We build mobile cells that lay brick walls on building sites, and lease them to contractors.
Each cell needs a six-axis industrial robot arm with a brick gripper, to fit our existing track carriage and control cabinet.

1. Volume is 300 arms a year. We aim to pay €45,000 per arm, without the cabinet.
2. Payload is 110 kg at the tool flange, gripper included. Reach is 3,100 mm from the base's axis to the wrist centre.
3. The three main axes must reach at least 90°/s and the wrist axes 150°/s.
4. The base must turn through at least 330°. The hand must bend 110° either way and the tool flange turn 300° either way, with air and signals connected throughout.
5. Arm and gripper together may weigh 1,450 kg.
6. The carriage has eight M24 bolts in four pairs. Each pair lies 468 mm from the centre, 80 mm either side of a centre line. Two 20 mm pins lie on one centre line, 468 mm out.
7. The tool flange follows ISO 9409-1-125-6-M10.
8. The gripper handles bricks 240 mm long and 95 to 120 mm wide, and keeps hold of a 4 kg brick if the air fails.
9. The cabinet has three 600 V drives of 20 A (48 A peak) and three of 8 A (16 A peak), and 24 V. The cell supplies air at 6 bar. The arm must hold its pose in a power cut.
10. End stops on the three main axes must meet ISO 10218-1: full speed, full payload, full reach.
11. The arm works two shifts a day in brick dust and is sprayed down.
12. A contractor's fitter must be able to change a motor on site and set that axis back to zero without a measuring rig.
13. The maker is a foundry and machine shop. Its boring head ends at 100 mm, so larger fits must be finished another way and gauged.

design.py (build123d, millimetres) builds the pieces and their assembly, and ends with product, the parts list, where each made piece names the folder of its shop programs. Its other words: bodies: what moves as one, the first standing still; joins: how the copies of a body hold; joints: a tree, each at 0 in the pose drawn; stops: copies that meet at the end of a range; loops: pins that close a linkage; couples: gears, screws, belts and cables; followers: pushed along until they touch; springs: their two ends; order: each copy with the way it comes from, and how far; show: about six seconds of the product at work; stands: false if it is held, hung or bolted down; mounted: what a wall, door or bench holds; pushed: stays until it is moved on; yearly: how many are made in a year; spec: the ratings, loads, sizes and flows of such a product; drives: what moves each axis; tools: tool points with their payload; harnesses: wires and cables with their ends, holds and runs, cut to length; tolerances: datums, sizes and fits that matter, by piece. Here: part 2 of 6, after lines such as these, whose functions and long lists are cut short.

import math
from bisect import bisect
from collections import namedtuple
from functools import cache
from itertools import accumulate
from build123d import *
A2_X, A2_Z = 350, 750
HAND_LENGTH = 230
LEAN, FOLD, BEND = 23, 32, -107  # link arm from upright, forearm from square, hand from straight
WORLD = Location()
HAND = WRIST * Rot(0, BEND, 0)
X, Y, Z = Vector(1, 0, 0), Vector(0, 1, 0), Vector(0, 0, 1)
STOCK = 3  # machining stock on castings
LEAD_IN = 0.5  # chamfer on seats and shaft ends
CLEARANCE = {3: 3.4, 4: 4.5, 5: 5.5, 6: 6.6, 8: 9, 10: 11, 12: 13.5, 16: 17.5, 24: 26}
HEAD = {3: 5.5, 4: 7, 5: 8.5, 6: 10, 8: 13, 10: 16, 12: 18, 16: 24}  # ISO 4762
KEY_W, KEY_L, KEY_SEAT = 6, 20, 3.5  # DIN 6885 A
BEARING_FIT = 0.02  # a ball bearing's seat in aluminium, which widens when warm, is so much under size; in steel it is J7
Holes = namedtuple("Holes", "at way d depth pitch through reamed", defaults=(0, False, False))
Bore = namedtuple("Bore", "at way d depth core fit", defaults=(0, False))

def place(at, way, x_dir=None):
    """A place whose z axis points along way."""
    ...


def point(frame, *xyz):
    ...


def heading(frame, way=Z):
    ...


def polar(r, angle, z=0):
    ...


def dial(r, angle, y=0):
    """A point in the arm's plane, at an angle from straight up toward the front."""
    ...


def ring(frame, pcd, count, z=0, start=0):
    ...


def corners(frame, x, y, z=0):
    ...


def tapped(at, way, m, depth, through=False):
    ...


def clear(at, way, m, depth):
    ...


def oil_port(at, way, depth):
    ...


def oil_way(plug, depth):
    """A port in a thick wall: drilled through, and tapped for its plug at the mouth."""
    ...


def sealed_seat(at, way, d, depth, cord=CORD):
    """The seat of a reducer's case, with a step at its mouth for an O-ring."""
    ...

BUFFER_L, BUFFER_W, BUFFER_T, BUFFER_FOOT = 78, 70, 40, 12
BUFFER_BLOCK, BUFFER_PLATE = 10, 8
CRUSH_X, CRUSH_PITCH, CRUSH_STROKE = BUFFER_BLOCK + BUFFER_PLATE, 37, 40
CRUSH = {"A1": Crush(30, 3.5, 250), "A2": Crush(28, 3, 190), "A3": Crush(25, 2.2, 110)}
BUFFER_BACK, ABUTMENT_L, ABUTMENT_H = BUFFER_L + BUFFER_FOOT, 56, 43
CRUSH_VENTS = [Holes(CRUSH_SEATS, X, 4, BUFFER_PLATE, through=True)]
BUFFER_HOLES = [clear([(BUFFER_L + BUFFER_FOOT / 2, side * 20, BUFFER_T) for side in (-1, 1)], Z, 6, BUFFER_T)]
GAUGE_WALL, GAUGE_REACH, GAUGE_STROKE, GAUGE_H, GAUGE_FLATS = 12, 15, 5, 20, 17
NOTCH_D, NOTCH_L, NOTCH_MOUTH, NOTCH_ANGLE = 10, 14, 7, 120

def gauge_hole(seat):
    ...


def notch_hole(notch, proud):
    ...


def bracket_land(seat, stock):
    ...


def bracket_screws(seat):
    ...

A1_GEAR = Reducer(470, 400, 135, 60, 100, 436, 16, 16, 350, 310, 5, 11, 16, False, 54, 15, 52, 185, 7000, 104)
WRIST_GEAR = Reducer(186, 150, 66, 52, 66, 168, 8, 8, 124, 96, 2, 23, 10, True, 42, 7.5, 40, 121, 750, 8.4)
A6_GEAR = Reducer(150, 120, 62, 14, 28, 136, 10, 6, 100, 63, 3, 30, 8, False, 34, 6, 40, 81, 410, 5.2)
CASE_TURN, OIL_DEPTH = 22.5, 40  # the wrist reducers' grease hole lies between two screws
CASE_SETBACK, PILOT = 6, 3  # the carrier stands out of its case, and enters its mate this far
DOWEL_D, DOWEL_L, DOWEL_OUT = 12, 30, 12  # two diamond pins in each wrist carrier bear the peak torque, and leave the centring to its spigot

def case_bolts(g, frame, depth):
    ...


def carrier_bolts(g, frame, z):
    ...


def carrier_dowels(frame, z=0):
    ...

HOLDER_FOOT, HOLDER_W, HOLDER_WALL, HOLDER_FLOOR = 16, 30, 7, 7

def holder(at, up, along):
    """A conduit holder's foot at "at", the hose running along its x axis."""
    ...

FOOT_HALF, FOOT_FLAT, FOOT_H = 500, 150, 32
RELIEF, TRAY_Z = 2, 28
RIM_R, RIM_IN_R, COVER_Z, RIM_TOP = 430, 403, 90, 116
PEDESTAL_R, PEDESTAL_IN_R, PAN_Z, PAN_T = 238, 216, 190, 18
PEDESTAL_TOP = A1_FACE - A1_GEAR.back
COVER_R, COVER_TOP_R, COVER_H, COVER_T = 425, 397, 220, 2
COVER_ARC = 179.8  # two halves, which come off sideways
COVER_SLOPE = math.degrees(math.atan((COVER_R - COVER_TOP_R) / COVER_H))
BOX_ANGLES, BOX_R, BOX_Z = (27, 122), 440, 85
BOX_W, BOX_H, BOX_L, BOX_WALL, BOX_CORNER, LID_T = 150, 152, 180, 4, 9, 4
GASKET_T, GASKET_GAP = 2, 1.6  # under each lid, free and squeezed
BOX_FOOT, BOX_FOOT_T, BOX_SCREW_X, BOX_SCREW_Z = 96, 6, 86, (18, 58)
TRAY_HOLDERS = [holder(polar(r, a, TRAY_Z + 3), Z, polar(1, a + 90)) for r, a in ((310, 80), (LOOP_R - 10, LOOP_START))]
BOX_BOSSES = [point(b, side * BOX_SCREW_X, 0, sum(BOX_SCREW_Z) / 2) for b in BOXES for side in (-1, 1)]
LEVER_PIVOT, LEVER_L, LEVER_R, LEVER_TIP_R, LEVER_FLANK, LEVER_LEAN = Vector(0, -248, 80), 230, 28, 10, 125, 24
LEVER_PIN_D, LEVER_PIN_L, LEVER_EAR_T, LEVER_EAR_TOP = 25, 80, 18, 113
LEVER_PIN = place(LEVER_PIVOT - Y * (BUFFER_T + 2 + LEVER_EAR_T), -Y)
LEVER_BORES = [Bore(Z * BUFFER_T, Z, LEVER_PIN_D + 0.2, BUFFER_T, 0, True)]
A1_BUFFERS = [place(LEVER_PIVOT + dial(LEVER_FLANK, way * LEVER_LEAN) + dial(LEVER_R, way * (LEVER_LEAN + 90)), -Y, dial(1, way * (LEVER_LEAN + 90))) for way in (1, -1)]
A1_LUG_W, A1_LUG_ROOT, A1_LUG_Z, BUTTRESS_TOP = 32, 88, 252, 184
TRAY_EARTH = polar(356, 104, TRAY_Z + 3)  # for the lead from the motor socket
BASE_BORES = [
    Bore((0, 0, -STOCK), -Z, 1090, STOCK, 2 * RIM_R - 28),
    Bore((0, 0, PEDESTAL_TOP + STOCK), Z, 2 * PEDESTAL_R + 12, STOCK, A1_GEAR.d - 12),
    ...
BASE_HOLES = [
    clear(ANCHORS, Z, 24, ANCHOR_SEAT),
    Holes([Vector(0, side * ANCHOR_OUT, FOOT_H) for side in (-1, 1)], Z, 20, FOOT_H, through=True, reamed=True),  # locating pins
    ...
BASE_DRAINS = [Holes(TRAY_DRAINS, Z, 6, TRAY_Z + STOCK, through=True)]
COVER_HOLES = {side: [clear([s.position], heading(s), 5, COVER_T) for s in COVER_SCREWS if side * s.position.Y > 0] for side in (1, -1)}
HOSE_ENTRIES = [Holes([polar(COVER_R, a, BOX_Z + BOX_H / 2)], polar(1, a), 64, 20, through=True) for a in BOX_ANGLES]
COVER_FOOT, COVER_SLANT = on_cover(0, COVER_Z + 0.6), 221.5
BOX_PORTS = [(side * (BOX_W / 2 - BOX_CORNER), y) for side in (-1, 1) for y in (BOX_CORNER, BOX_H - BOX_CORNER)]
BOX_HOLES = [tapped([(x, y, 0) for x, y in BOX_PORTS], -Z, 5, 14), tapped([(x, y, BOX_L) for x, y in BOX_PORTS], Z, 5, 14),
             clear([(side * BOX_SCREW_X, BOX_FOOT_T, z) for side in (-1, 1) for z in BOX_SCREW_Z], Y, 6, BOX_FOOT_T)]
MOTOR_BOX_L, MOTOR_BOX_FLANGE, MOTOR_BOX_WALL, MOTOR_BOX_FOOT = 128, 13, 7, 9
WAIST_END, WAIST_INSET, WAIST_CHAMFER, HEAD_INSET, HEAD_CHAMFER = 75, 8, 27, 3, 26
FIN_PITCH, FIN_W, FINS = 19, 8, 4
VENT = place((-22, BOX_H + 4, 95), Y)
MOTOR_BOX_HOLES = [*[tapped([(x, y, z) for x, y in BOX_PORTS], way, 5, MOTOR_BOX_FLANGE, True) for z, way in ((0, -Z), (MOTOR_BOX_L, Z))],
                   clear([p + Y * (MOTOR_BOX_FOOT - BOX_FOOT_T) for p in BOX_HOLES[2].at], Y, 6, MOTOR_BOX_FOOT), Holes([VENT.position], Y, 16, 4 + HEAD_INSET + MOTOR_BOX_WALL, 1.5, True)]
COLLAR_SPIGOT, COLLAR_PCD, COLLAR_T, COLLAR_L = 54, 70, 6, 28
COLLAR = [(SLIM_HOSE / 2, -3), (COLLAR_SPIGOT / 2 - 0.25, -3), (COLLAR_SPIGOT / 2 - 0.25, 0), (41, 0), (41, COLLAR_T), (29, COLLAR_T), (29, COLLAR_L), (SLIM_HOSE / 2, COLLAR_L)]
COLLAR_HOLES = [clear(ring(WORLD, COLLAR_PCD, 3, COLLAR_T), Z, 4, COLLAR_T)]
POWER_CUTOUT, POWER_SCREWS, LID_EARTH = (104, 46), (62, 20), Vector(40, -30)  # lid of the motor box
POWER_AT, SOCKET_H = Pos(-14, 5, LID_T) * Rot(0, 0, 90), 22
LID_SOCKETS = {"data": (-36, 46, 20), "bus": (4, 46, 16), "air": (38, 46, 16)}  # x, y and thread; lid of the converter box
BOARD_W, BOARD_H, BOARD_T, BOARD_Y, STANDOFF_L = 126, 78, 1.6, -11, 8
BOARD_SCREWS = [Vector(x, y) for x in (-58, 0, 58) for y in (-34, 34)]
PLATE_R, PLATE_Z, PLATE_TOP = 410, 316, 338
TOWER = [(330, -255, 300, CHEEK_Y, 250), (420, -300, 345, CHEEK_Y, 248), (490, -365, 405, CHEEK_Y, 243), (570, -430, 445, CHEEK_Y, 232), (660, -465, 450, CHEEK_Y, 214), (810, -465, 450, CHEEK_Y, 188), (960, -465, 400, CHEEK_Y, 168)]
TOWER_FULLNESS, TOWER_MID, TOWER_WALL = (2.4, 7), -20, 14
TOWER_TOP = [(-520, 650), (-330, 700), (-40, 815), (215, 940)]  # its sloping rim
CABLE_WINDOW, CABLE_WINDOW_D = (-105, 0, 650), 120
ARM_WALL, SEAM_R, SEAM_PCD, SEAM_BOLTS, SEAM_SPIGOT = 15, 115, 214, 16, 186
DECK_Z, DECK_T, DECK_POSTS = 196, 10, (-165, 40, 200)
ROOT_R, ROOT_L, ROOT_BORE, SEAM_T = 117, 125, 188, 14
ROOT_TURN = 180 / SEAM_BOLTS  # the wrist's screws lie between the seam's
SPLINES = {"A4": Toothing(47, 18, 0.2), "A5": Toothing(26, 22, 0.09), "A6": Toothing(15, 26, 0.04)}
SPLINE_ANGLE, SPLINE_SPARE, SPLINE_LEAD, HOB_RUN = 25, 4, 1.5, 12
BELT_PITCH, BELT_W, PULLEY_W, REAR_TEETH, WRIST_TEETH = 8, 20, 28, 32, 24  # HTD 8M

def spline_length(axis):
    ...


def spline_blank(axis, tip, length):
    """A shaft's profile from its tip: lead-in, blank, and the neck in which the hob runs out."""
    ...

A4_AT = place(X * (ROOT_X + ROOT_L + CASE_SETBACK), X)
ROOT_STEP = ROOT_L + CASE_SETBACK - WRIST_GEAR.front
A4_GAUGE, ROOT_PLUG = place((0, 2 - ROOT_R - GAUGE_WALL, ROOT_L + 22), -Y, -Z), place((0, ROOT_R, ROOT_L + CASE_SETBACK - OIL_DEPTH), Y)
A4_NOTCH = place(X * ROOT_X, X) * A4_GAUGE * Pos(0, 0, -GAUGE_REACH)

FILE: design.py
ROOT_HOLES = [clear(ring(WORLD, SEAM_PCD, SEAM_BOLTS, ROOT_L, ROOT_TURN), Z, 8, ROOT_L), tapped(ring(WORLD, WRIST_GEAR.case_pcd, WRIST_GEAR.case_bolts, ROOT_STEP, CASE_TURN), -Z, 8, 20),
              bracket_screws(A4_GAUGE), *oil_way(ROOT_PLUG, 43)]
FORK_X = A4_AT.position.X - PILOT
FORK_ROWS = [(-340, 92, 92, 2), (-295, 100, 93, 2.7), (-210, 102, 90, 3.5), (-130, 102, 86, 4), (-50, 102, 84, 4)]  # x, half width, half height, fullness
NECK_R, CHEEK_R, CHEEK_TAIL_R, FORK_HALF, FORK_GAP, CROTCH_R = 94, 111, 65, 106, 78, 105
CROSS_X = {"A5": -244, "A6": -224}  # the bevel stages' cross shafts
A5_AT = place(Y * 42, -Y, -X)
# The spiral bevel gears run in oil, and a shim behind each sets its mesh
MITRE_MODULE, MITRE_TEETH, MITRE_FACE, MITRE_SPIRAL, MITRE_LEAD, MITRE_BACK, SHIM_T = 2.5, 24, 11, 35, 330, 49, 0.5
CARTRIDGE_D, CARTRIDGE_PCD, CARTRIDGE_END, OIL_SEAL_Z, END_FLOAT = 66, 80, 112, 73, 0.1
CROSS = {"A5": place(X * CROSS_X["A5"], Y, -X), "A6": place(X * CROSS_X["A6"], -Y, X)}
PINION = {"A5": place(X * CROSS_X["A5"], -X, Y), "A6": place(X * CROSS_X["A6"], X, Y)}
SLEEVE_FLANGE, SLEEVE_FLANGE_T, SLEEVE_PCD, SLEEVE_SINK = 80, 4, 73, 9
SLEEVE_END = CROSS_X["A5"] - A4_AT.position.X - SLEEVE_SINK + SLEEVE_FLANGE_T
BELT_COVER_H, BELT_COVER_RIM, BELT_COVER_SEAT = 42, 15, 14
BELT_COVER_SCREWS, BELT_COVER_NOTCHES = ([polar(CHEEK_R - inset, a) for a in (0, 55, -55, 105, -105)] + [Vector(-135, side * (87 - inset)) for side in (-1, 1)]
                                         + [polar(CHEEK_TAIL_R - inset, a) + X * CROSS_X["A5"] for a in (130, -130)] for inset in (9, 4))
A5_BUFFERS = [place(X * CROSS_X["A5"] + dial(CROTCH_R, a), dial(1, a)) for a in (55, 125)]
FORK_PLUGS = [place((-282, -FORK_HALF, 0), -Y), place((-235, 0, -91), -Z)]  # fill and drain the bevel gears' oil
A5_GAUGE = place((0, FORK_GAP + 2 + GAUGE_WALL, CHEEK_R + 15), Y)
A5_NOTCH = Rot(0, 90, 0) * A5_GAUGE * Pos(0, 0, -GAUGE_REACH)
BELT_LAND, BELT_BACK, TOOTH_R, TOOTH_IN = 0.69, 1.9, 2.4, 1.6  # from the belts' pitch line
ROLLER_R, ROLLER_HUB_R, ROLLER_H, ROLLER_THROW = 37.5, 12, 32, 2  # an eccentric roller tensions each wrist belt


def pitch_radius(teeth):
    return teeth * BELT_PITCH / (2 * math.pi)


def belt_dip(span):
    """The angle at which a wrist belt dips under its roller to take up two teeth, and how far the roller lies off the line of the shafts."""
    both = pitch_radius(WRIST_TEETH) + ROLLER_R + BELT_BACK
    straight = lambda a: (span / 2 - both * math.sin(a)) / math.cos(a)
    a = bisect(range(80000), 2 * BELT_PITCH, key=lambda k: 2 * (both * k / 1e5 + straight(k / 1e5)) - span) / 1e5
    return math.degrees(a), both * math.cos(a) - straight(a) * math.sin(a)


ROLLERS = {axis: place(X * CROSS_X[axis] / 2 + way * FORK_HALF, way) * Pos(0, belt_dip(-CROSS_X[axis])[1]) for axis, way in (("A5", Y), ("A6", -Y))}
FORK_BORES = [
    Bore(X * (FORK_X - STOCK), -X, 2 * NECK_R + 10, STOCK, 56), Bore(X * FORK_X, -X, WRIST_GEAR.carrier_d, PILOT, 56, True),
    Bore(A4_AT.position, -X, SLEEVE_FLANGE + 1, SLEEVE_SINK, 58), Bore(A4_AT.position + X * SLEEVE_SINK, -X, CARTRIDGE_D, 80 - SLEEVE_SINK, 58, True),
    Bore(point(PINION["A6"], 0, 0, MITRE_BACK - 2), -X, 42 - BEARING_FIT, 14, 0, True), Bore(point(PINION["A6"], 0, 0, MITRE_BACK + 12), -X, 34, 3),
    *[Bore(point(c, 0, 0, FORK_HALF), heading(c), CARTRIDGE_D, 68, 58, True) for c in CROSS.values()],
    Bore(Y * FORK_HALF, Y, WRIST_GEAR.flange_d + 1, 12, 142), Bore(Y * (FORK_HALF - 12), Y, WRIST_GEAR.d, 16, 142, True), Bore(-Y * FORK_HALF, -Y, 125, 13.5, 114, True),
]
FORK_HOLES = [
    tapped(carrier_bolts(WRIST_GEAR, A4_AT, 0), -X, 10, 22.5), tapped(case_bolts(WRIST_GEAR, A5_AT * Rot(0, 0, CASE_TURN), WRIST_GEAR.front), Y, 8, 16, True),
    *[tapped(ring(c, CARTRIDGE_PCD, 4, FORK_HALF), heading(c), 6, 13) for c in CROSS.values()],
    *[tapped([(p.X, side * FORK_HALF, p.Y) for p in BELT_COVER_SCREWS], Y * side, 5, 13) for side in (-1, 1)],
    *[tapped([b.position], heading(b), 6, 20) for b in A5_BUFFERS], gauge_hole(A5_GAUGE), notch_hole(A4_NOTCH, A4_NOTCH.position.Y - FORK_HALF),
    *[tapped([point(r, ROLLER_THROW, 0, 0)], heading(r), 8, 18) for r in ROLLERS.values()], *oil_way(FORK_PLUGS[0], 61), *oil_way(FORK_PLUGS[1], 34),
]
NECK_HOLES = [Holes(carrier_dowels(A4_AT), -X, DOWEL_D, DOWEL_L - DOWEL_OUT, reamed=True), tapped(ring(PINION["A5"], SLEEVE_PCD, 3, SLEEVE_END - SLEEVE_FLANGE_T, 90), -X, 4, 14)]
BELT_COVER_BORES = [Bore(p + Z * BELT_COVER_H, Z, 20, BELT_COVER_H - BELT_COVER_SEAT) for p in BELT_COVER_NOTCHES]
BELT_COVER_HOLES = [clear([p + Z * BELT_COVER_SEAT for p in BELT_COVER_SCREWS], Z, 5, BELT_COVER_SEAT)]
SWING_R, SWING_Y, NOSE_R = 84, -76, 75
FLANGE_D, FLANGE_T, FLANGE_PCD, FLANGE_BORE, FLANGE_RECESS = 160, 24, 125, 80, 8  # ISO 9409-1-125-6-M10
FLANGE_CAP_D, FLANGE_CAP_H = 32, 7  # closes the A6 reducer
A6_AT = place(X * (HAND_LENGTH - FLANGE_T), X)
NOSE_X = A6_AT.position.X - A6_GEAR.back
SWING_SHAFT, NOSE_SHAFT = place((0, 0, 0), -Y, X), place((0, 0, 0), X, -Y)
A6_GAUGE = place((HAND_LENGTH - 16, FLANGE_D / 2 + GAUGE_REACH, 0), Y, -X)
NOSE_LAND = bracket_land(A6_GAUGE, STOCK)
SWING_RIM = Bore(Y * NOSE_LAND.at.position.Y, Y, 2 * SWING_R + 6, NOSE_LAND.at.position.Y + SWING_Y, WRIST_GEAR.d)  # cast as high as that land, to lie on
SWING_PLUG = place((130, -NOSE_R + 3, 0), -Y)  # greases the A6 reducer
BEVEL_PLUGS = [place(way * SWING_R - Y * 6, way) for way in (-X, -Z)]  # fill and drain the bevel gears' oil
SWING_BORES = [
    Bore(A5_AT.position + Y * 6, Y, 150, STOCK), Bore(A5_AT.position + Y * PILOT, Y, WRIST_GEAR.carrier_d, PILOT, 0, True),
    Bore(Y * (SWING_Y - STOCK), -Y, 2 * SWING_R + 6, STOCK, 56), Bore(Y * SWING_Y, -Y, CARTRIDGE_D, 32, 58, True), Bore(point(SWING_PLUG, 0, 0, 3), -Y, 18, 3),
    Bore(X * (NOSE_X + STOCK), X, 2 * NOSE_R + 30, STOCK, 110), *sealed_seat(X * NOSE_X, X, A6_GEAR.d, 36, 2),
    Bore(X * (FORK_HALF + STOCK), X, 100, STOCK, 56), Bore(X * FORK_HALF, X, CARTRIDGE_D, 62, 58, True),
]
SWING_HOLES = [
    tapped(carrier_bolts(WRIST_GEAR, A5_AT, 0), Y, 10, 22.5), tapped(ring(SWING_SHAFT, CARTRIDGE_PCD, 4, -SWING_Y, BEND), -Y, 6, 16),
    tapped(ring(NOSE_SHAFT, CARTRIDGE_PCD, 4, FORK_HALF), X, 6, 13), tapped(case_bolts(A6_GEAR, A6_AT, A6_GEAR.back), X, 6, 13),
    bracket_screws(A6_GAUGE), oil_port([SWING_PLUG.position], -Y, 16), Holes(carrier_dowels(A5_AT), Y, DOWEL_D, DOWEL_L - DOWEL_OUT, reamed=True),
    notch_hole(A5_NOTCH, 2), *[h for p in BEVEL_PLUGS for h in oil_way(p, 52)],
]
CARTRIDGE_SEAT_R, SLEEVE_SEAT_R = ((d - 0.005) / 2 for d in (42, 55))  # K6: with their inner rings pressed on, C3 bearings still run free
CARTRIDGE_BORE = [(CARTRIDGE_SEAT_R, CARTRIDGE_END), (CARTRIDGE_SEAT_R, CARTRIDGE_END - 12 - END_FLOAT), (16.5, CARTRIDGE_END - 12 - END_FLOAT), (16.5, OIL_SEAL_Z), (17.5, OIL_SEAL_Z),
                  (17.5, MITRE_BACK + 12), (CARTRIDGE_SEAT_R, MITRE_BACK + 12), (CARTRIDGE_SEAT_R, MITRE_BACK)]
CARTRIDGE_R, CARTRIDGE_RING_Z = CARTRIDGE_D / 2 - 0.01, 65.5  # g6, with a groove for an O-ring
CARTRIDGE_NOSE = [(CARTRIDGE_R, MITRE_BACK), (CARTRIDGE_R, CARTRIDGE_RING_Z - 1.5), (31.5, CARTRIDGE_RING_Z - 1.5), (31.5, CARTRIDGE_RING_Z + 1.5), (CARTRIDGE_R, CARTRIDGE_RING_Z + 1.5)]
CARTRIDGE = [*CARTRIDGE_NOSE, (CARTRIDGE_R, FORK_HALF), (46, FORK_HALF), (46, CARTRIDGE_END), *CARTRIDGE_BORE]
JOURNAL = [*CARTRIDGE_NOSE, (CARTRIDGE_R, -SWING_Y), (50.005, -SWING_Y), (50.005, FORK_HALF), (53, FORK_HALF), (53, CARTRIDGE_END), *CARTRIDGE_BORE]
CARTRIDGE_HOLES = [clear(ring(WORLD, CARTRIDGE_PCD, 4, CARTRIDGE_END), Z, 6, CARTRIDGE_END - FORK_HALF)]
JOURNAL_BORES = [Bore(p, Z, 11, 8) for p in ring(WORLD, CARTRIDGE_PCD, 4, CARTRIDGE_END)]
JOURNAL_HOLES = [clear(ring(WORLD, CARTRIDGE_PCD, 4, CARTRIDGE_END - 8), Z, 6, CARTRIDGE_END - 8 + SWING_Y)]
BEVEL_SHAFT = [(0, 24), (10.005, 24), (10.005, MITRE_BACK + 12), (12.5, MITRE_BACK + 12), (12.5, CARTRIDGE_END - 12), (10.005, CARTRIDGE_END - 12), (10.005, 140), (0, 140)]
GEAR_KEY_Z, GEAR_SCREW_Z, PULLEY_KEY_Z = 37, 42, 127
PINION_REAR_Z, PINION_NOSE_Z = SLEEVE_END - 13, 6  # the A5 pinion's second bearing, and its nose, in which the A6 pinion runs on needles
PINION_SLEEVE = [*CARTRIDGE_NOSE, (CARTRIDGE_R, SLEEVE_END - SLEEVE_FLANGE_T), (SLEEVE_FLANGE / 2, SLEEVE_END - SLEEVE_FLANGE_T), (SLEEVE_FLANGE / 2, SLEEVE_END), (SLEEVE_SEAT_R, SLEEVE_END),
                 (SLEEVE_SEAT_R, PINION_REAR_Z - END_FLOAT), (22.5, PINION_REAR_Z - END_FLOAT), (22.5, OIL_SEAL_Z), (23.5, OIL_SEAL_Z), (23.5, MITRE_BACK + 13), (SLEEVE_SEAT_R, MITRE_BACK + 13), (SLEEVE_SEAT_R, MITRE_BACK)]
SLEEVE_HOLES = [clear(ring(WORLD, SLEEVE_PCD, 3, SLEEVE_END, 90), Z, 4, SLEEVE_FLANGE_T)]
A5_TAIL, A6_TAIL, NEEDLE_SEAT_R = 301, -435, 11.49  # the needles' seat is N6
A5_PINION_SHAFT = [(NEEDLE_SEAT_R, PINION_NOSE_Z), (15.005, PINION_NOSE_Z), (15.005, MITRE_BACK + 13), (17.5, MITRE_BACK + 13), (17.5, PINION_REAR_Z), (15.005, PINION_REAR_Z), (15.005, SLEEVE_END + 2),
                   (14, SLEEVE_END + 2), *spline_blank("A5", A5_TAIL, -spline_length("A5"))[::-1], (9, A5_TAIL), (9, PINION_NOSE_Z + 16), (NEEDLE_SEAT_R, PINION_NOSE_Z + 16)]
A6_PINION_SHAFT = [(0, A6_TAIL), *spline_blank("A6", A6_TAIL, spline_length("A6"))[:-1], (8.497, A6_TAIL + spline_length("A6") + HOB_RUN), (8.497, 18), (10.005, 18), (10.005, MITRE_BACK + 12), (0, MITRE_BACK + 12)]
TOOL_FLANGE = [(FLANGE_CAP_D / 2, -FLANGE_T), (A6_GEAR.carrier_d / 2, -FLANGE_T), (A6_GEAR.carrier_d / 2, -FLANGE_T - PILOT), (FLANGE_D / 2, -FLANGE_T - PILOT), (FLANGE_D / 2, 0),
               (FLANGE_BORE / 2, 0), (FLANGE_BORE / 2, -FLANGE_RECESS), (FLANGE_CAP_D / 2, -FLANGE_RECESS)]
FLANGE_BORES = [Bore(p, Z, 14, 9) for p in carrier_bolts(A6_GEAR, WORLD, -FLANGE_RECESS)]
FLANGE_HOLES = [clear(carrier_bolts(A6_GEAR, WORLD, -FLANGE_RECESS - 9), Z, 8, FLANGE_T - FLANGE_RECESS - 9), tapped(ring(WORLD, FLANGE_PCD, 6, 0, 30), Z, 10, FLANGE_T + PILOT, True),
                Holes([X * FLANGE_PCD / 2], Z, 10, 11, reamed=True), Holes([Vector(0, -FLANGE_D / 2, A6_GAUGE.position.X - HAND_LENGTH)], -Y, NOTCH_MOUTH, 0.3)]  # the last is A6's notch

# ---------------------------------------------------------------- gripper (z from the flange face)
TOOL = HAND * place(X * HAND_LENGTH, X)
ADAPTER_T, SEAT_DISC_T = 32, 36
SPACER_X, SPACER_W, SPACER_L, SPACER_SCREW, GRIPPER_PLATE_T = (-88, 44), 130, 94, 32, 15  # the spacer stands back on one side for the sensor box
SPACER_Z = ADAPTER_T + SEAT_DISC_T
GRIPPER_Z = SPACER_Z + SPACER_L + GRIPPER_PLATE_T
GRIPPER_L, GRIPPER_W, GRIPPER_H, GRIPPER_SCREWS = 196, 170, 105, (86, 50)
BRICK_SENSOR_AT = Vector(57, 0, GRIPPER_Z + GRIPPER_H)
SLIDE_TOP, SLIDE_Y, STROKE = GRIPPER_Z + GRIPPER_H + 8, (28, 84), 25
JAW_Z, JAW_L, JAW_H, JAW_Y, JAW_T, JAW_HORN, PAD_T = 368, 258, 28, 70, 16, 32, 3
FINGER_W, FINGER_FOOT = 70, 16
# The tool hose is clamped behind the gripper, so far out that the hand can't pinch it against the fork
TOOL_HOLDER = holder((55, -90, GRIPPER_Z - GRIPPER_PLATE_T / 2), -Y, dial(1, -18))
SENSOR_BOX = 72, 84, 90
SENSOR_BOX_AT = Vector(SPACER_X[1] + SENSOR_BOX[0] / 2, 0, SPACER_Z + 2)
SEAT_DISC = [(20, 0), (84, 0), (84, 10), (91, 10), (91, 22), (98, 22), (98, SEAT_DISC_T), (20, SEAT_DISC_T)]
SEAT_DISC_HOLES = [clear(corners(WORLD, SPACER_SCREW, SPACER_SCREW, SEAT_DISC_T), Z, 8, SEAT_DISC_T)]
ADAPTER = [(20, -6), (FLANGE_BORE / 2 - 0.015, -6), (FLANGE_BORE / 2 - 0.015, 0), (78, 0), (78, ADAPTER_T), (20, ADAPTER_T)]
ADAPTER_BORES = [Bore(p, Z, 18, 12) for p in ring(WORLD, FLANGE_PCD, 6, ADAPTER_T, 30)]
ADAPTER_HOLES = [clear(ring(WORLD, FLANGE_PCD, 6, ADAPTER_T - 12, 30), Z, 10, ADAPTER_T - 12), tapped(corners(WORLD, SPACER_SCREW, SPACER_SCREW, ADAPTER_T), Z, 8, 17),
                 Holes([Vector(FLANGE_PCD / 2, 0, ADAPTER_T)], Z, 10.03, ADAPTER_T, through=True, reamed=True)]
SPACER_HOLES = [tapped([(SPACER_X[1], side * 50, SPACER_L / 2) for side in (-1, 1)], X, 5, 10)]  # for the sensor box
GRIPPER_PLATE_BORES = [Bore(p, Z, 15, 9) for p in corners(WORLD, SPACER_SCREW, SPACER_SCREW, GRIPPER_PLATE_T)]
GRIPPER_PLATE_HOLES = [clear(corners(WORLD, SPACER_SCREW, SPACER_SCREW, GRIPPER_PLATE_T - 9), Z, 8, 6), tapped(corners(WORLD, *GRIPPER_SCREWS, GRIPPER_PLATE_T), Z, 8, GRIPPER_PLATE_T, True),
                       tapped([TOOL_HOLDER.position + Z * (GRIPPER_PLATE_T - GRIPPER_Z)], -Y, 8, 16)]
FINGER_SCREWS = [Vector(side * 16, 46, SLIDE_TOP) for side in (-1, 1)]
JAW_SCREWS = [Vector(side * 22, JAW_Y + JAW_T / 2, JAW_Z) for side in (-1, 1)]
FINGER_HOLES = [clear([p + Z * FINGER_FOOT for p in FINGER_SCREWS], Z, 8, FINGER_FOOT), tapped(JAW_SCREWS, Z, 6, 14)]
JAW_HOLES = [clear([p + Z * JAW_H for p in JAW_SCREWS], Z, 6, JAW_H)]

# ---------------------------------------------------------------- valves, hose store and hose guide on the forearm
DECK_TOP = DECK_Z + DECK_T
# The tool hose lies in the store as a U, which rolls forward as the wrist draws hose out
STORE_X, STORE_Y, STORE_H, STORE_END_T, STORE_SKIN, STORE_CORNER = (-140, 270), (-38, 314), 138, 10, 2, 8
STORE_U, STORE_WINDOW = 270, (-122, 32, 120)  # from leg to leg; the hood's opening behind the valves, and its height
DECK = [(-185, -112), (255, -112), (275, -130), (445, -130), (445, -60), (405, 18), (315, 18), (315, 40), (STORE_X[1] + 4, 80), (STORE_X[1] + 4, STORE_Y[1] + 8), (STORE_X[0] - 4, STORE_Y[1] + 8), (STORE_X[0] - 4, 100), (-185, 60)]
REAR_WALL, FRONT_WALL = (place((x, 0, DECK_TOP), X, Y) for x in (STORE_X[0], STORE_X[1] - STORE_END_T))
HOOD_SCREWS = STORE_Y[0] + 30, sum(STORE_Y) / 2, STORE_Y[1] - 30
WALL_HOLES = [tapped([(y, 0, STORE_END_T / 2) for y in (50, 170, 290)], -Y, 5, 13), tapped([(y, STORE_H, STORE_END_T / 2) for y in HOOD_SCREWS], Y, 5, 13)]
STORE_INLET = Pos(130, 90, STORE_END_T)
INLET_HOLES = [tapped(ring(STORE_INLET, COLLAR_PCD, 3), Z, 4, STORE_END_T, True)]
STORE_HOLDER, STORE_RING = holder((175, STORE_U, DECK_TOP), Z, -X), holder((STORE_X[1] + HOLDER_W / 2 + 1, 0, DECK_TOP), Z, X)
VALVES = 175, 68, 134
VALVES_AT = Vector(-45, STORE_Y[0] - STORE_SKIN - 1 - VALVES[1] / 2, DECK_TOP)
# Sockets and push-in fittings of the bought units: mouth, way out, bore
VALVE_PORTS = {name: (Vector(x, VALVES[1] / 2 + 12, 100), Y, d) for name, x, d in (("signals", -60, 15), ("shut", -35, 8), ("open", -15, 8), ("air", 15, 8), ("bus", 45, 15))}
SENSOR_PORTS = {name: (Vector(SENSOR_BOX[0] / 2 + 10, y, z), X, d) for name, y, z, d in (("signals", 10, 45, 15), ("jaw switch", -24, 68, 11), ("brick sensor", -24, 22, 11))}
GRIPPER_PORTS = {way: (Vector(GRIPPER_L / 2 + 12, y, GRIPPER_Z + 34), X, 8) for way, y in (("open", 25), ("shut", -25))}
VALVE_SCREWS = corners(Pos(VALVES_AT), VALVES[0] / 2 + 9, 20)
# The supply conduit rises to a slanted clamp on an angle under the deck
ANGLE_LEGS, ANGLE_T, ANGLE_W, ANGLE_CLAMP, ANGLE_SLANT = (40, 80), 8, 50, 60, 20
ANGLE_AT = Pos(428, -72, DECK_Z) * Rot(0, 0, 36) * Rot(0, 180, 0)
ANGLE_HOLES = [tapped([(26, side * 14, 0) for side in (-1, 1)], -Z, 6, ANGLE_T, True), tapped([(ANGLE_T, 0, ANGLE_CLAMP)], X, 8, ANGLE_T, True)]
DECK_HOLDERS = [ANGLE_AT * Pos(ANGLE_HOLES[1].at[0]) * Rot(-ANGLE_SLANT, 0, 0) * holder((0, 0, 0), X, Y),
                holder((310, -108, DECK_Z), -Z, polar(1, 118)), holder((175, 140, DECK_Z), -Z, polar(1, 135)), holder((-70, 212, DECK_Z), -Z, -X)]
GUIDE_W, GUIDE_T, GUIDE_X, GUIDE_LEVEL, GUIDE_L, GUIDE_DIP, GUIDE_BEND_R = 25, 16, 330, 70, 660, 8, 100
GUIDE = Pos(GUIDE_X + GUIDE_LEVEL, 0, DECK_Z - GUIDE_T / 2 - GUIDE_BEND_R) * Rot(0, GUIDE_DIP, 0) * Pos(0, 0, GUIDE_BEND_R)  # where the bar starts to fall
# The first clamp rides on a carriage along the bar, and a spring behind the bar pulls it and the hose back
CARRIAGE_X, CARRIAGE_L, CARRIAGE_WALL, CARRIAGE_PLAY, HOSE_TAKE_UP = 205, 44, 14, 0.6, 390
CARRIAGE_SIDE = GUIDE_T + 2 * CARRIAGE_WALL
CARRIAGE = GUIDE * Pos(CARRIAGE_X, 0, 0)
CARRIAGE_HOLDER = CARRIAGE * Pos(0, 0, CARRIAGE_SIDE / 2)
CARRIAGE_HOLES = [tapped([Z * CARRIAGE_SIDE / 2], Z, 8, CARRIAGE_WALL, True), tapped([(0, CARRIAGE_SIDE / 2, (CARRIAGE_WALL - CARRIAGE_SIDE) / 2)], Y, 6, 22)]
CARRIAGE_STOP = point(CARRIAGE, -(CARRIAGE_L + HEAD[8]) / 2, 0, GUIDE_T / 2)
TIP_RING = CARRIAGE * Pos(HOSE_TAKE_UP + (CARRIAGE_L + HOLDER_W) / 2, 0, GUIDE_T / 2)
GUIDE_SCREWS = [Vector(GUIDE_X + x, 0, DECK_TOP) for x in (28, 56)]
GUIDE_HOLES = [tapped([p - Z * DECK_T for p in GUIDE_SCREWS], Z, 8, GUIDE_T, True), tapped([CARRIAGE_STOP, TIP_RING.position], heading(GUIDE), 8, GUIDE_T, True),
               tapped([(GUIDE_X + 10, GUIDE_W / 2, DECK_Z - GUIDE_T / 2)], Y, 6, 14)]
SPRING_Y, SPRING_D, SPRING_WIRE = 36, 20, 1.8
SPRING_POSTS = [Vector(p.X, SPRING_Y, p.Z) for p in (GUIDE_HOLES[2].at[0], point(CARRIAGE, CARRIAGE_HOLES[1].at[0]))]
SPRING_WAY = (SPRING_POSTS[1] - SPRING_POSTS[0]).normalized()
SPRING_ENDS = [p + SPRING_WAY * side * (3 + SPRING_WIRE / 2) for p, side in zip(SPRING_POSTS, (-1, 1))]
SPRING_L = (SPRING_ENDS[1] - SPRING_ENDS[0]).length
DECK_HOLES = [tapped(VALVE_SCREWS, Z, 6, DECK_T, True), tapped([STORE_HOLDER.position, STORE_RING.position] + [h.position + Z * DECK_T for h in DECK_HOLDERS[1:]], Z, 8, DECK_T, True),
              clear(GUIDE_SCREWS, Z, 8, DECK_T), clear([point(wall, p) - Z * DECK_T for wall in (REAR_WALL, FRONT_WALL) for p in WALL_HOLES[0].at], -Z, 5, DECK_T),
              clear([point(ANGLE_AT, p) + Z * DECK_T for p in ANGLE_HOLES[0].at], Z, 6, DECK_T)]
SUNK_D = {5: 11.2, 10: 22.4}  # ISO 10642


# ================================================================ modelling helpers
ON_FOOT = (Align.CENTER, Align.CENTER, Align.MIN)


def side_plane(y):
    """A sketch plane along the arm, with x and z as its axes; it extrudes toward -y."""
    return Plane.XZ.offset(-y)


def boss(at, way, r, length, top_r=None, mode=Mode.ADD):
    with Locations(place(at, way)):
        if top_r is None:
            Cylinder(r, length, align=ON_FOOT, mode=mode)
        else:
            Cone(r, top_r, length, align=ON_FOOT, mode=mode)


def outline(points, radii=0):
    """A polygon with rounded corners."""
    radii = radii if isinstance(radii, list) else [radii] * len(points)
    clockwise = sum((b[0] - a[0]) * (b[1] + a[1]) for a, b in zip(points, points[1:] + points[:1])) > 0
    with BuildSketch() as sketch:
        Polygon(*(points[::-1] if clockwise else points), align=None)
        for p, r in zip(points, radii):
            if r:
                fillet(sketch.vertices().sort_by_distance((*p, 0))[0], r)
    return sketch.sketch


def turned(profile, radii=0, at=WORLD, mode=Mode.ADD):
    """Revolves a list of (radius, z) about z."""
    revolve(at * (Plane.XZ * outline(profile, radii)), Axis(at.position, heading(at)), mode=mode)


def chamfered(profile, size=LEAD_IN):
    """A turned profile with its square outside corners broken; the edges of narrow grooves stay sharp."""
    spots = [Vector(p) for p in profile]
    sense = sum(a.cross(b).Z for a, b in zip(spots, spots[1:] + spots[:1]))
    out = []
    for k, b in enumerate(spots):
        a, c = spots[k - 1], spots[(k + 1) % len(spots)]
        groove = any(abs(q.X - b.X) < 0.01 and 0 < abs(q.Y - b.Y) <= HOB_RUN for q in (spots[k - 3], spots[(k + 3) % len(spots)])) and len(spots) > 4
        if b.X and not groove and (b - a).cross(c - b).Z * sense > 0 and abs((b - a).dot(c - b)) < 1e-6 and min((b - a).length, (c - b).length) > 2 * size:
            out += [b + (a - b).normalized() * size, b + (c - b).normalized() * size]
        else:
            out.append(b)
    return [(round(p.X, 4), round(p.Y, 4)) for p in out]


def spun(profile):
    return Solid.revolve(Face(Wire.make_polygon([(r, 0, z) for r, z in profile])), 360, Axis.Z)


def drill_size(h):
    return round(h.d - h.pitch + 0.01, 1) if h.pitch else round(h.d - 0.3, 1) if h.reamed else h.d


def drill_depth(h):
    """How deep the drill goes at its full size."""
    return h.depth + (0.5 if h.through else 3 * h.pitch + h.reamed)


def rounded(length, width, r):
    with BuildSketch() as shape:
        SlotOverall(length, width) if 2 * r == width else RectangleRounded(length, width, r)
    return shape.sketch


def machine(bores=(), holes=(), pockets=()):
    """Takes the lands, seats, holes and pockets out of the part that is being built."""
    for p in pockets:
        extrude(p.at * rounded(p.length, p.width, p.r), p.depth, dir=-heading(p.at), mode=Mode.SUBTRACT, clean=False)
    for b in bores:
        r, c = b.d / 2, LEAD_IN * b.fit
        add(place(b.at, b.way) * spun([(0, -b.depth), (r, -b.depth), *([(r, -c)] if c else []), (r + c, 0), (0, 0)]), mode=Mode.SUBTRACT, clean=False)
    for h in holes:
        r, core, deep = h.d / 2, drill_size(h) / 2, drill_depth(h)
        tip = [(0, -deep), (r, -deep)] if h.through else [(0, -deep - 0.6 * core), (core, -deep), *([(core, -h.depth), (r, -h.depth)] if core < r else [])]
        add([place(p, h.way) * spun([*tip, (r, 0.5), (0, 0.5)]) for p in h.at], mode=Mode.SUBTRACT, clean=False)


def finished(blank, bores=(), holes=(), pockets=()):
    with BuildPart() as part:
        add(blank, clean=False)
        machine(bores, holes, pockets)
    return part.part


def keyseat(r, z, depth=KEY_SEAT):
    extrude(Plane((r - depth, 0, z), Z, X) * rounded(KEY_L, KEY_W, KEY_W / 2), KEY_W, dir=X, mode=Mode.SUBTRACT)


def involute(a):
    return math.tan(a) - a


def spline_section(axis, hub=False):
    """A splined shaft's section, or the hole in its hub; one tooth lies on x."""
    teeth, pressure = SPLINES[axis].teeth, math.radians(SPLINE_ANGLE)
    r, thick = teeth / 2, math.pi / 2 - SPLINES[axis].play * (not hub)
    half = lambda t: math.degrees(thick / teeth + involute(pressure) - involute(math.acos(min(1, r * math.cos(pressure) / (r + t)))))
    flank = [(r + t, half(t)) for t in (-1.25, -0.7, 0.2, 1.15)[hub:]]
    with BuildSketch() as shape:
        Polygon(*[polar(radius, 360 * k / teeth + side * a) for k in range(teeth) for side in (-1, 1) for radius, a in flank[::-side]], align=None)
    return shape.sketch


def splined(axis, z0, z1, hub=False):
    """Cuts a spline's gaps into the shaft or hub that is being built."""
    with BuildSketch() as gaps:
        if not hub:
            Circle(SPLINES[axis].teeth / 2 + 3)
        add(spline_section(axis, hub), mode=Mode.ADD if hub else Mode.SUBTRACT)
    extrude(Pos(0, 0, z0) * gaps.sketch, z1 - z0, dir=Z, mode=Mode.SUBTRACT)


def turned_piece(profile, bores=(), holes=(), keys=(), spline=None):
    """A lathe piece; keys: (shaft radius, z) of each keyseat; spline: its axis and ends."""
    with BuildPart() as part:
        turned(chamfered(profile))
        machine(bores, holes)
        for r, z in keys:
            keyseat(r, z)
        if spline:
            splined(*spline)
    return part.part


def section(x, y0, y1, z0, z1, above, below, mid, draft):
    """A superellipse across x, widest at height mid; above and below: 2 is an ellipse, 6 nearly square."""
    y, half, edges = (y0 + y1) / 2, (y1 - y0) / 2, []
    for high, power in ((z1 - mid, above), (z0 - mid, below)):
        lean = math.tan(math.radians(draft)) * abs(high)
        turns = [k * math.pi / 400 for k in range(401)]
        rise = [abs(math.sin(t)) ** (2 / power) if 0 < k < 400 else 0 for k, t in enumerate(turns)]
        fine = [(y + (half - lean * r) * math.copysign(abs(math.cos(t)) ** (2 / power), math.cos(t)), mid + high * r) for t, r in zip(turns, rise)]
        run = [0, *accumulate(math.dist(a, b) for a, b in zip(fine, fine[1:]))]
        spots = [(bisect(run, s := run[-1] * k / 16) - 1, s) for k in range(1, 16)]
        inner = [[a + (b - a) * (s - run[i]) / (run[i + 1] - run[i]) for a, b in zip(fine[i], fine[i + 1])] for i, s in spots]
        ways = [Vector(0, -lean, way * high).normalized() * (run[-1] / 16) for way in (1, -1)]
        edges.append(Edge.make_spline([Vector(x, *p) for p in (fine[0], *inner, fine[-1])], ways, parameters=list(range(17)), scale=False))
    return Wire(edges)


def lofted(rows, plane, draft=0.0, count=14):
    """A smooth solid along the plane's x through rows (x, y0, y1, z0, z1, above, below, mid), eased so that it never overshoots them."""
    steps = [math.hypot(b[0] - a[0], max(abs(v - u) for u, v in zip(a[1:5], b[1:5]))) for a, b in zip(rows, rows[1:])]
    rates = [[(v - u) / h for u, v in zip(a, b)] for a, b, h in zip(rows, rows[1:], steps)]
    slopes = [rates[0], *([2 * p * q / (p + q) if p * q > 0 else 0 for p, q in zip(a, b)] for a, b in zip(rates, rates[1:])), rates[-1]]
    wires = []
    for i in range(count):
        s, k = i * sum(steps) / (count - 1), 0
        while k < len(steps) - 1 and s > steps[k]:
            s, k = s - steps[k], k + 1
        t, h = s / steps[k], steps[k]
        row = [(1 + 2 * t) * (1 - t) ** 2 * a + t * (1 - t) ** 2 * h * p + t * t * (3 - 2 * t) * b + t * t * (t - 1) * h * q for a, b, p, q in zip(rows[k], rows[k + 1], slopes[k], slopes[k + 1])]
        wires.append(plane * section(*row, draft))
    return Solid.make_loft(wires)


UPRIGHT = Plane((0, 0, 0), Z, Y)  # lofts along z, with x and y across


# ================================================================ base
@cache
def buttress():
    back, knee = point(A1_BUFFERS[0], BUFFER_BACK, 0, 0), 108
    face = lambda z: back.X + (max(z, knee) - back.Z) * math.tan(math.radians(LEVER_LEAN)) - 0.02 * max(0, knee - z)
    plan = lambda x, d: [(x - 18, -110), (x - 18, back.Y), (x, back.Y), (x, d - 289), (183 - d, d - 289), (222 - d, d - 253), (222 - d, -222), (200 - d, -110)]
    with BuildPart() as rib:
        loft([Pos(0, 0, z) * outline(plan(face(z), 0.02 * z)) for z in (TRAY_Z - 1, knee, BUTTRESS_TOP)], ruled=True)
    return rib.part

@cache
def base_casting():
    with BuildPart() as base:
        # foot: an octagon with four bolting flats
        corners_at = [tuple(Vector(FOOT_HALF, side * FOOT_FLAT).rotate(Axis.Z, 90 * k))[:2] for k in range(4) for side in (-1, 1)]
        extrude(Pos(0, 0, -STOCK) * outline(corners_at, 60), FOOT_H + STOCK, taper=4)
        # rim with its step for the cover
        lip = COVER_R - COVER_T - 0.35
        turned([(0, TRAY_Z), (RIM_R + 18, TRAY_Z), (RIM_R + 18, FOOT_H - 1), (RIM_R + 4, FOOT_H + 14), (RIM_R, COVER_Z), (lip, COVER_Z),
                (lip - (RIM_TOP - COVER_Z) * (COVER_R - COVER_TOP_R) / COVER_H, RIM_TOP), (0, RIM_TOP)], [0, 0, 0, 20, 3, 0, 2, 0])
        # consoles of the two boxes
        for a in BOX_ANGLES:
            with BuildSketch(Plane(polar(BOX_R + 20, a, -STOCK), polar(1, a), Z)):
                RectangleRounded(130, 222, 20)
            extrude(amount=BOX_Z, taper=3)
            with BuildSketch(Plane(polar(BOX_R + 30, a, BOX_Z - STOCK), polar(1, a), Z)):
                RectangleRounded(72, 140, 12)
            extrude(amount=TRAY_Z + STOCK - BOX_Z, taper=3, mode=Mode.SUBTRACT)
        for p, a in zip(BOX_BOSSES, sorted(2 * BOX_ANGLES)):
            with BuildSketch(Plane(p - Z * STOCK, polar(1, a), Z)):
                SlotCenterToCenter(40, 24)
            extrude(amount=2 * STOCK, taper=5)
        # cable tray
        turned([(PEDESTAL_R, TRAY_Z), (RIM_IN_R - 3, TRAY_Z), (RIM_IN_R, RIM_TOP), (PEDESTAL_R, RIM_TOP)], [0, 25, 0, 0], mode=Mode.SUBTRACT)
        # buttresses behind the A1 buffers, and the two ears of the stop lever
        add([buttress(), mirror(buttress(), Plane.YZ, mode=Mode.PRIVATE)])
        for y in (LEVER_PIVOT.Y + 2 + LEVER_EAR_T / 2, LEVER_PIN.position.Y + LEVER_EAR_T / 2):
            extrude(Pos(0, y, TRAY_Z - 1) * rounded(76, LEVER_EAR_T + 2, 6), LEVER_EAR_TOP - TRAY_Z + 1, dir=Z, taper=1.2)
        boss(TRAY_EARTH - Z * 4, Z, 15, 4 + STOCK, 13)
        # pedestal with the reducer's oil pan, hollow from below
        top = PEDESTAL_TOP + STOCK
        turned([(0, 0), (PEDESTAL_R + 20, 0), (PEDESTAL_R + 20, TRAY_Z), (PEDESTAL_R + 6, TRAY_Z), (PEDESTAL_R, top), (A1_GEAR.d / 2 - 2.5, top), (A1_GEAR.d / 2 - 4, PAN_Z + PAN_T), (0, PAN_Z + PAN_T)], [0, 0, 0, 10, 0, 0, 4, 0])
        turned([(0, -STOCK), (RIM_R - 5, -STOCK), (RIM_R - 6, RELIEF), (PEDESTAL_IN_R + 7, RELIEF), (PEDESTAL_IN_R, PAN_Z), (0, PAN_Z)], [0, 0, 0, 8, 10, 0], mode=Mode.SUBTRACT)
        for h in TRAY_HOLDERS:
            boss(h.position - Z * 4, Z, 29, 4 + STOCK, 26)
    return base.part


@cache
def make_base_frame():
    return finished(base_casting(), BASE_BORES, BASE_DRAINS + BASE_HOLES)


def lever_outline():
    with BuildSketch() as lever:
        Rectangle(2 * LEVER_R, LEVER_L, align=(Align.CENTER, Align.MIN))
        fillet(lever.vertices().group_by(Axis.Y)[-1], LEVER_TIP_R)
        Circle(LEVER_R)
    return lever.sketch


@cache
def make_stop_lever():
    with BuildPart() as lever:
        extrude(lever_outline(), BUFFER_T, dir=Z)
        machine(LEVER_BORES)
    return lever.part


@cache
def make_buffer_block():
    with BuildPart() as block:
        with Locations((BUFFER_BLOCK / 2, 0, 0)):
            Box(BUFFER_BLOCK, BUFFER_W, BUFFER_T, align=ON_FOOT)
    return block.part


@cache
def make_buffer_plate():
    with BuildPart() as plate:
        with Locations((BUFFER_BLOCK + BUFFER_PLATE / 2, 0, 0)):
            Box(BUFFER_PLATE, BUFFER_W, BUFFER_T, align=ON_FOOT)
        machine(holes=CRUSH_VENTS)
    return plate.part


@cache
def make_crush_tube(axis):
    d, wall, _ = CRUSH[axis]
    with BuildPart() as tube:
        with BuildSketch():
            Circle(d / 2)
            Circle(d / 2 - wall, mode=Mode.SUBTRACT)
        extrude(amount=BUFFER_L - CRUSH_X)
    return tube.part


@cache
def make_buffer_foot():
    with BuildPart() as foot:
        with Locations((BUFFER_L + BUFFER_FOOT / 2, 0, 0)):
            Box(BUFFER_FOOT, BUFFER_W, BUFFER_T, align=ON_FOOT)
        machine(holes=BUFFER_HOLES)
    return foot.part


def cover_half(side, entries=()):
    with BuildPart() as cover:
        with BuildSketch(Plane.XZ):
            with Locations((COVER_FOOT.position.X, COVER_FOOT.position.Z)):
                Rectangle(COVER_T, COVER_SLANT, COVER_SLOPE, align=(Align.MAX, Align.MIN))
        revolve(axis=Axis.Z)
        first = 90 * side - COVER_ARC / 2
        extrude(sector(PEDESTAL_R, FOOT_HALF, first, first + COVER_ARC), PLATE_Z, dir=Z, mode=Mode.INTERSECT)
        machine(holes=[*COVER_HOLES[side], *entries])
    return cover.part


@cache
def make_far_base_cover():
    return cover_half(1, HOSE_ENTRIES)


@cache
def make_near_base_cover():
    return cover_half(-1)


def box_section():
    with BuildSketch() as profile:
        with Locations((0, BOX_H / 2)):
            RectangleRounded(BOX_W, BOX_H, BOX_CORNER)
        with Locations((0, BOX_FOOT_T / 2)):
            RectangleRounded(2 * BOX_FOOT, BOX_FOOT_T, 1)
        with BuildSketch(mode=Mode.SUBTRACT) as room:
            with Locations((0, BOX_H / 2)):
                Rectangle(BOX_W - 2 * BOX_WALL, BOX_H - 2 * BOX_WALL)
            with Locations(*BOX_PORTS):
                Rectangle(12, 12, mode=Mode.SUBTRACT)
            fillet(room.vertices(), 3)
    return profile.sketch


@cache
def make_box():
    with BuildPart() as box:
        extrude(box_section(), BOX_L)
        machine(holes=BOX_HOLES)
    return box.part


def octagon(inset, chamfer_size, wall=0):
    x, y, cut = BOX_W / 2 - inset - wall, BOX_H / 2 - inset - wall, chamfer_size - 0.6 * wall
    half = [(x - cut, -y), (x, cut - y), (x, y - cut), (x - cut, y)]
    return outline(half + [(-a, -b) for a, b in half], 8)


@cache
def motor_box_casting():
    level = lambda z: Plane((0, BOX_H / 2, z), X, Z)
    front = MOTOR_BOX_L - MOTOR_BOX_FLANGE
    with BuildPart() as box:
        # two square flanges for the lids
        with BuildSketch(level(-STOCK), level(front)):
            RectangleRounded(BOX_W, BOX_H - 1, BOX_CORNER)
        extrude(amount=MOTOR_BOX_FLANGE + STOCK)
        # ribbed waist
        with BuildSketch(level(MOTOR_BOX_FLANGE)):
            add(octagon(WAIST_INSET, WAIST_CHAMFER))
            with GridLocations(0, FIN_PITCH, 1, FINS):
                SlotOverall(BOX_W - 2 * HEAD_INSET - 1, FIN_W)
            with GridLocations(FIN_PITCH, 0, FINS, 1):
                SlotOverall(BOX_H - 2 * HEAD_INSET - 1, FIN_W, 90)
        extrude(amount=WAIST_END - MOTOR_BOX_FLANGE)
        # head round the socket, with the vent's boss
        with BuildSketch(level(WAIST_END)):
            add(octagon(HEAD_INSET, HEAD_CHAMFER))
        extrude(amount=front - WAIST_END)
        boss(VENT.position, -Y, 16, 10, 17)
        # feet
        with BuildSketch(side_plane(MOTOR_BOX_FOOT)):
            with Locations((0, sum(BOX_SCREW_Z) / 2 + 1)), GridLocations(2 * BOX_FOOT - 60, 0, 2, 1):
                RectangleRounded(60, 68, 10)
        extrude(amount=MOTOR_BOX_FOOT + STOCK)
        with Locations((0, MOTOR_BOX_FOOT + 14, sum(BOX_SCREW_Z) / 2)):
            Box(BOX_W - 2 * WAIST_INSET - 4, 28, FIN_W)
        # cored room
        with BuildSketch(level(-STOCK)):
            add(octagon(WAIST_INSET, WAIST_CHAMFER, MOTOR_BOX_WALL))
        with BuildSketch(level(WAIST_END + MOTOR_BOX_WALL)):
            add(octagon(HEAD_INSET, HEAD_CHAMFER, MOTOR_BOX_WALL))
        extrude(amount=MOTOR_BOX_L, mode=Mode.SUBTRACT)
    return box.part


@cache
def make_motor_box():
    with BuildPart() as box:
        add(motor_box_casting())
        Box(3 * BOX_FOOT, 2 * BOX_H, MOTOR_BOX_L, align=(Align.CENTER, Align.MIN, Align.MIN), mode=Mode.INTERSECT)  # both ends and the feet are faced
        machine(holes=MOTOR_BOX_HOLES)
    return box.part


def lid_blank():
    with BuildSketch() as lid:
        RectangleRounded(BOX_W, BOX_H - 1, BOX_CORNER)
        with Locations(*[(x, y - BOX_H / 2) for x, y in BOX_PORTS]):
            Circle(CLEARANCE[5] / 2, mode=Mode.SUBTRACT)
    return lid.sketch


@cache
def make_lid_gasket():
    with BuildPart() as gasket:
        with BuildSketch():
            add(lid_blank())
            add(Pos(0, -BOX_H / 2) * box_section(), mode=Mode.INTERSECT)
        extrude(amount=GASKET_T)
    return gasket.part


HOSE_LID_HOLES = [tapped(ring(WORLD, COLLAR_PCD, 3, LID_T), Z, 4, LID_T, True)]
POWER_LID_HOLES = [tapped(corners(POWER_AT, *POWER_SCREWS), Z, 4, LID_T, True), clear([LID_EARTH + Z * LID_T], Z, 6, LID_T)]
STANDOFFS = [p + Y * BOARD_Y for p in BOARD_SCREWS]
DATA_LID_HOLES = [tapped([p + Z * LID_T for p in STANDOFFS], Z, 3, LID_T, True), *[Holes([Vector(x, y, LID_T)], Z, m, LID_T, 1, True) for x, y, m in LID_SOCKETS.values()]]


@cache
def make_hose_lid():
    with BuildPart() as lid:
        extrude(lid_blank(), LID_T)
        Hole(COLLAR_SPIGOT / 2)
        machine(holes=HOSE_LID_HOLES)
    return lid.part


@cache
def make_power_lid():
    with BuildPart() as lid:
        with BuildSketch():
            add(lid_blank())
            with Locations(Pos(0, 0, -LID_T) * POWER_AT):
                RectangleRounded(POWER_CUTOUT[0] + 7, POWER_CUTOUT[1] + 7, 3, mode=Mode.SUBTRACT)
        extrude(amount=LID_T)
        machine(holes=POWER_LID_HOLES)
    return lid.part


@cache
def make_data_lid():
    with BuildPart() as lid:
        extrude(lid_blank(), LID_T)
        machine(holes=DATA_LID_HOLES)
    return lid.part


@cache
def make_hose_collar():
    return turned_piece(COLLAR, holes=COLLAR_HOLES)


@cache
def make_converter_board():
    with BuildPart() as board:
        Box(BOARD_W, BOARD_H, BOARD_T, align=ON_FOOT)
        with Locations(*BOARD_SCREWS):
            Hole(1.6)
    return board.part


# ================================================================ column
def sector(r0, r1, a0, a1):
    with BuildSketch() as piece:
        with BuildLine():
            inner, outer = CenterArc((0, 0), r0, a0, a1 - a0), CenterArc((0, 0), r1, a0, a1 - a0)
            Line(inner @ 0, outer @ 0)
            Line(inner @ 1, outer @ 1)
        make_face()
    return piece.sketch


def pear(a, ra, b, rb):
    """Two circles and their common tangents."""
    a, b = Vector(a), Vector(b)
    way, spread = math.degrees(math.atan2((b - a).Y, (b - a).X)), math.degrees(math.acos((ra - rb) / (b - a).length))
    with BuildSketch() as shape:
        with BuildLine():
            first = ThreePointArc(a + polar(ra, way + spread), a - polar(ra, way), a + polar(ra, way - spread))
            second = ThreePointArc(b + polar(rb, way - spread), b + polar(rb, way), b + polar(rb, way + spread))
            Line(first @ 1, second @ 0)
            Line(second @ 1, first @ 0)
        make_face()
    return shape.sketch


def slab(sketch, y0, y1, edge=0):
    """A plate along the arm from y0 to y1, with rounded edges."""
    with BuildPart() as plate:
        extrude(side_plane(max(y0, y1)) * sketch, abs(y1 - y0), dir=-Y)
        if edge:
            fillet(plate.edges().group_by(Axis.Y)[0] + plate.edges().group_by(Axis.Y)[-1], edge)
    return plate.part


def tower_shell():
    rows = lambda wall: [(z, x0 + 1.2 * wall, x1 - 1.2 * wall, y0 + 0.7 * wall + 1, y1 - wall, *TOWER_FULLNESS, TOWER_MID) for z, x0, x1, y0, y1 in TOWER]
    with BuildPart() as tower:
        add(lofted(rows(0), UPRIGHT))
        add(lofted(rows(TOWER_WALL), UPRIGHT), mode=Mode.SUBTRACT)
        with BuildSketch(Plane.XZ):
            with BuildLine():
                Spline(*TOWER_TOP)
                Polyline(TOWER_TOP[-1], (A2_X, A2_Z), (600, A2_Z), (600, 1000), (TOWER_TOP[0][0], 1000), TOWER_TOP[0])
            make_face()
        extrude(amount=300, both=True, mode=Mode.SUBTRACT)
        boss(CABLE_WINDOW, Y, CABLE_WINDOW_D / 2, 300, mode=Mode.SUBTRACT)
    return tower.part
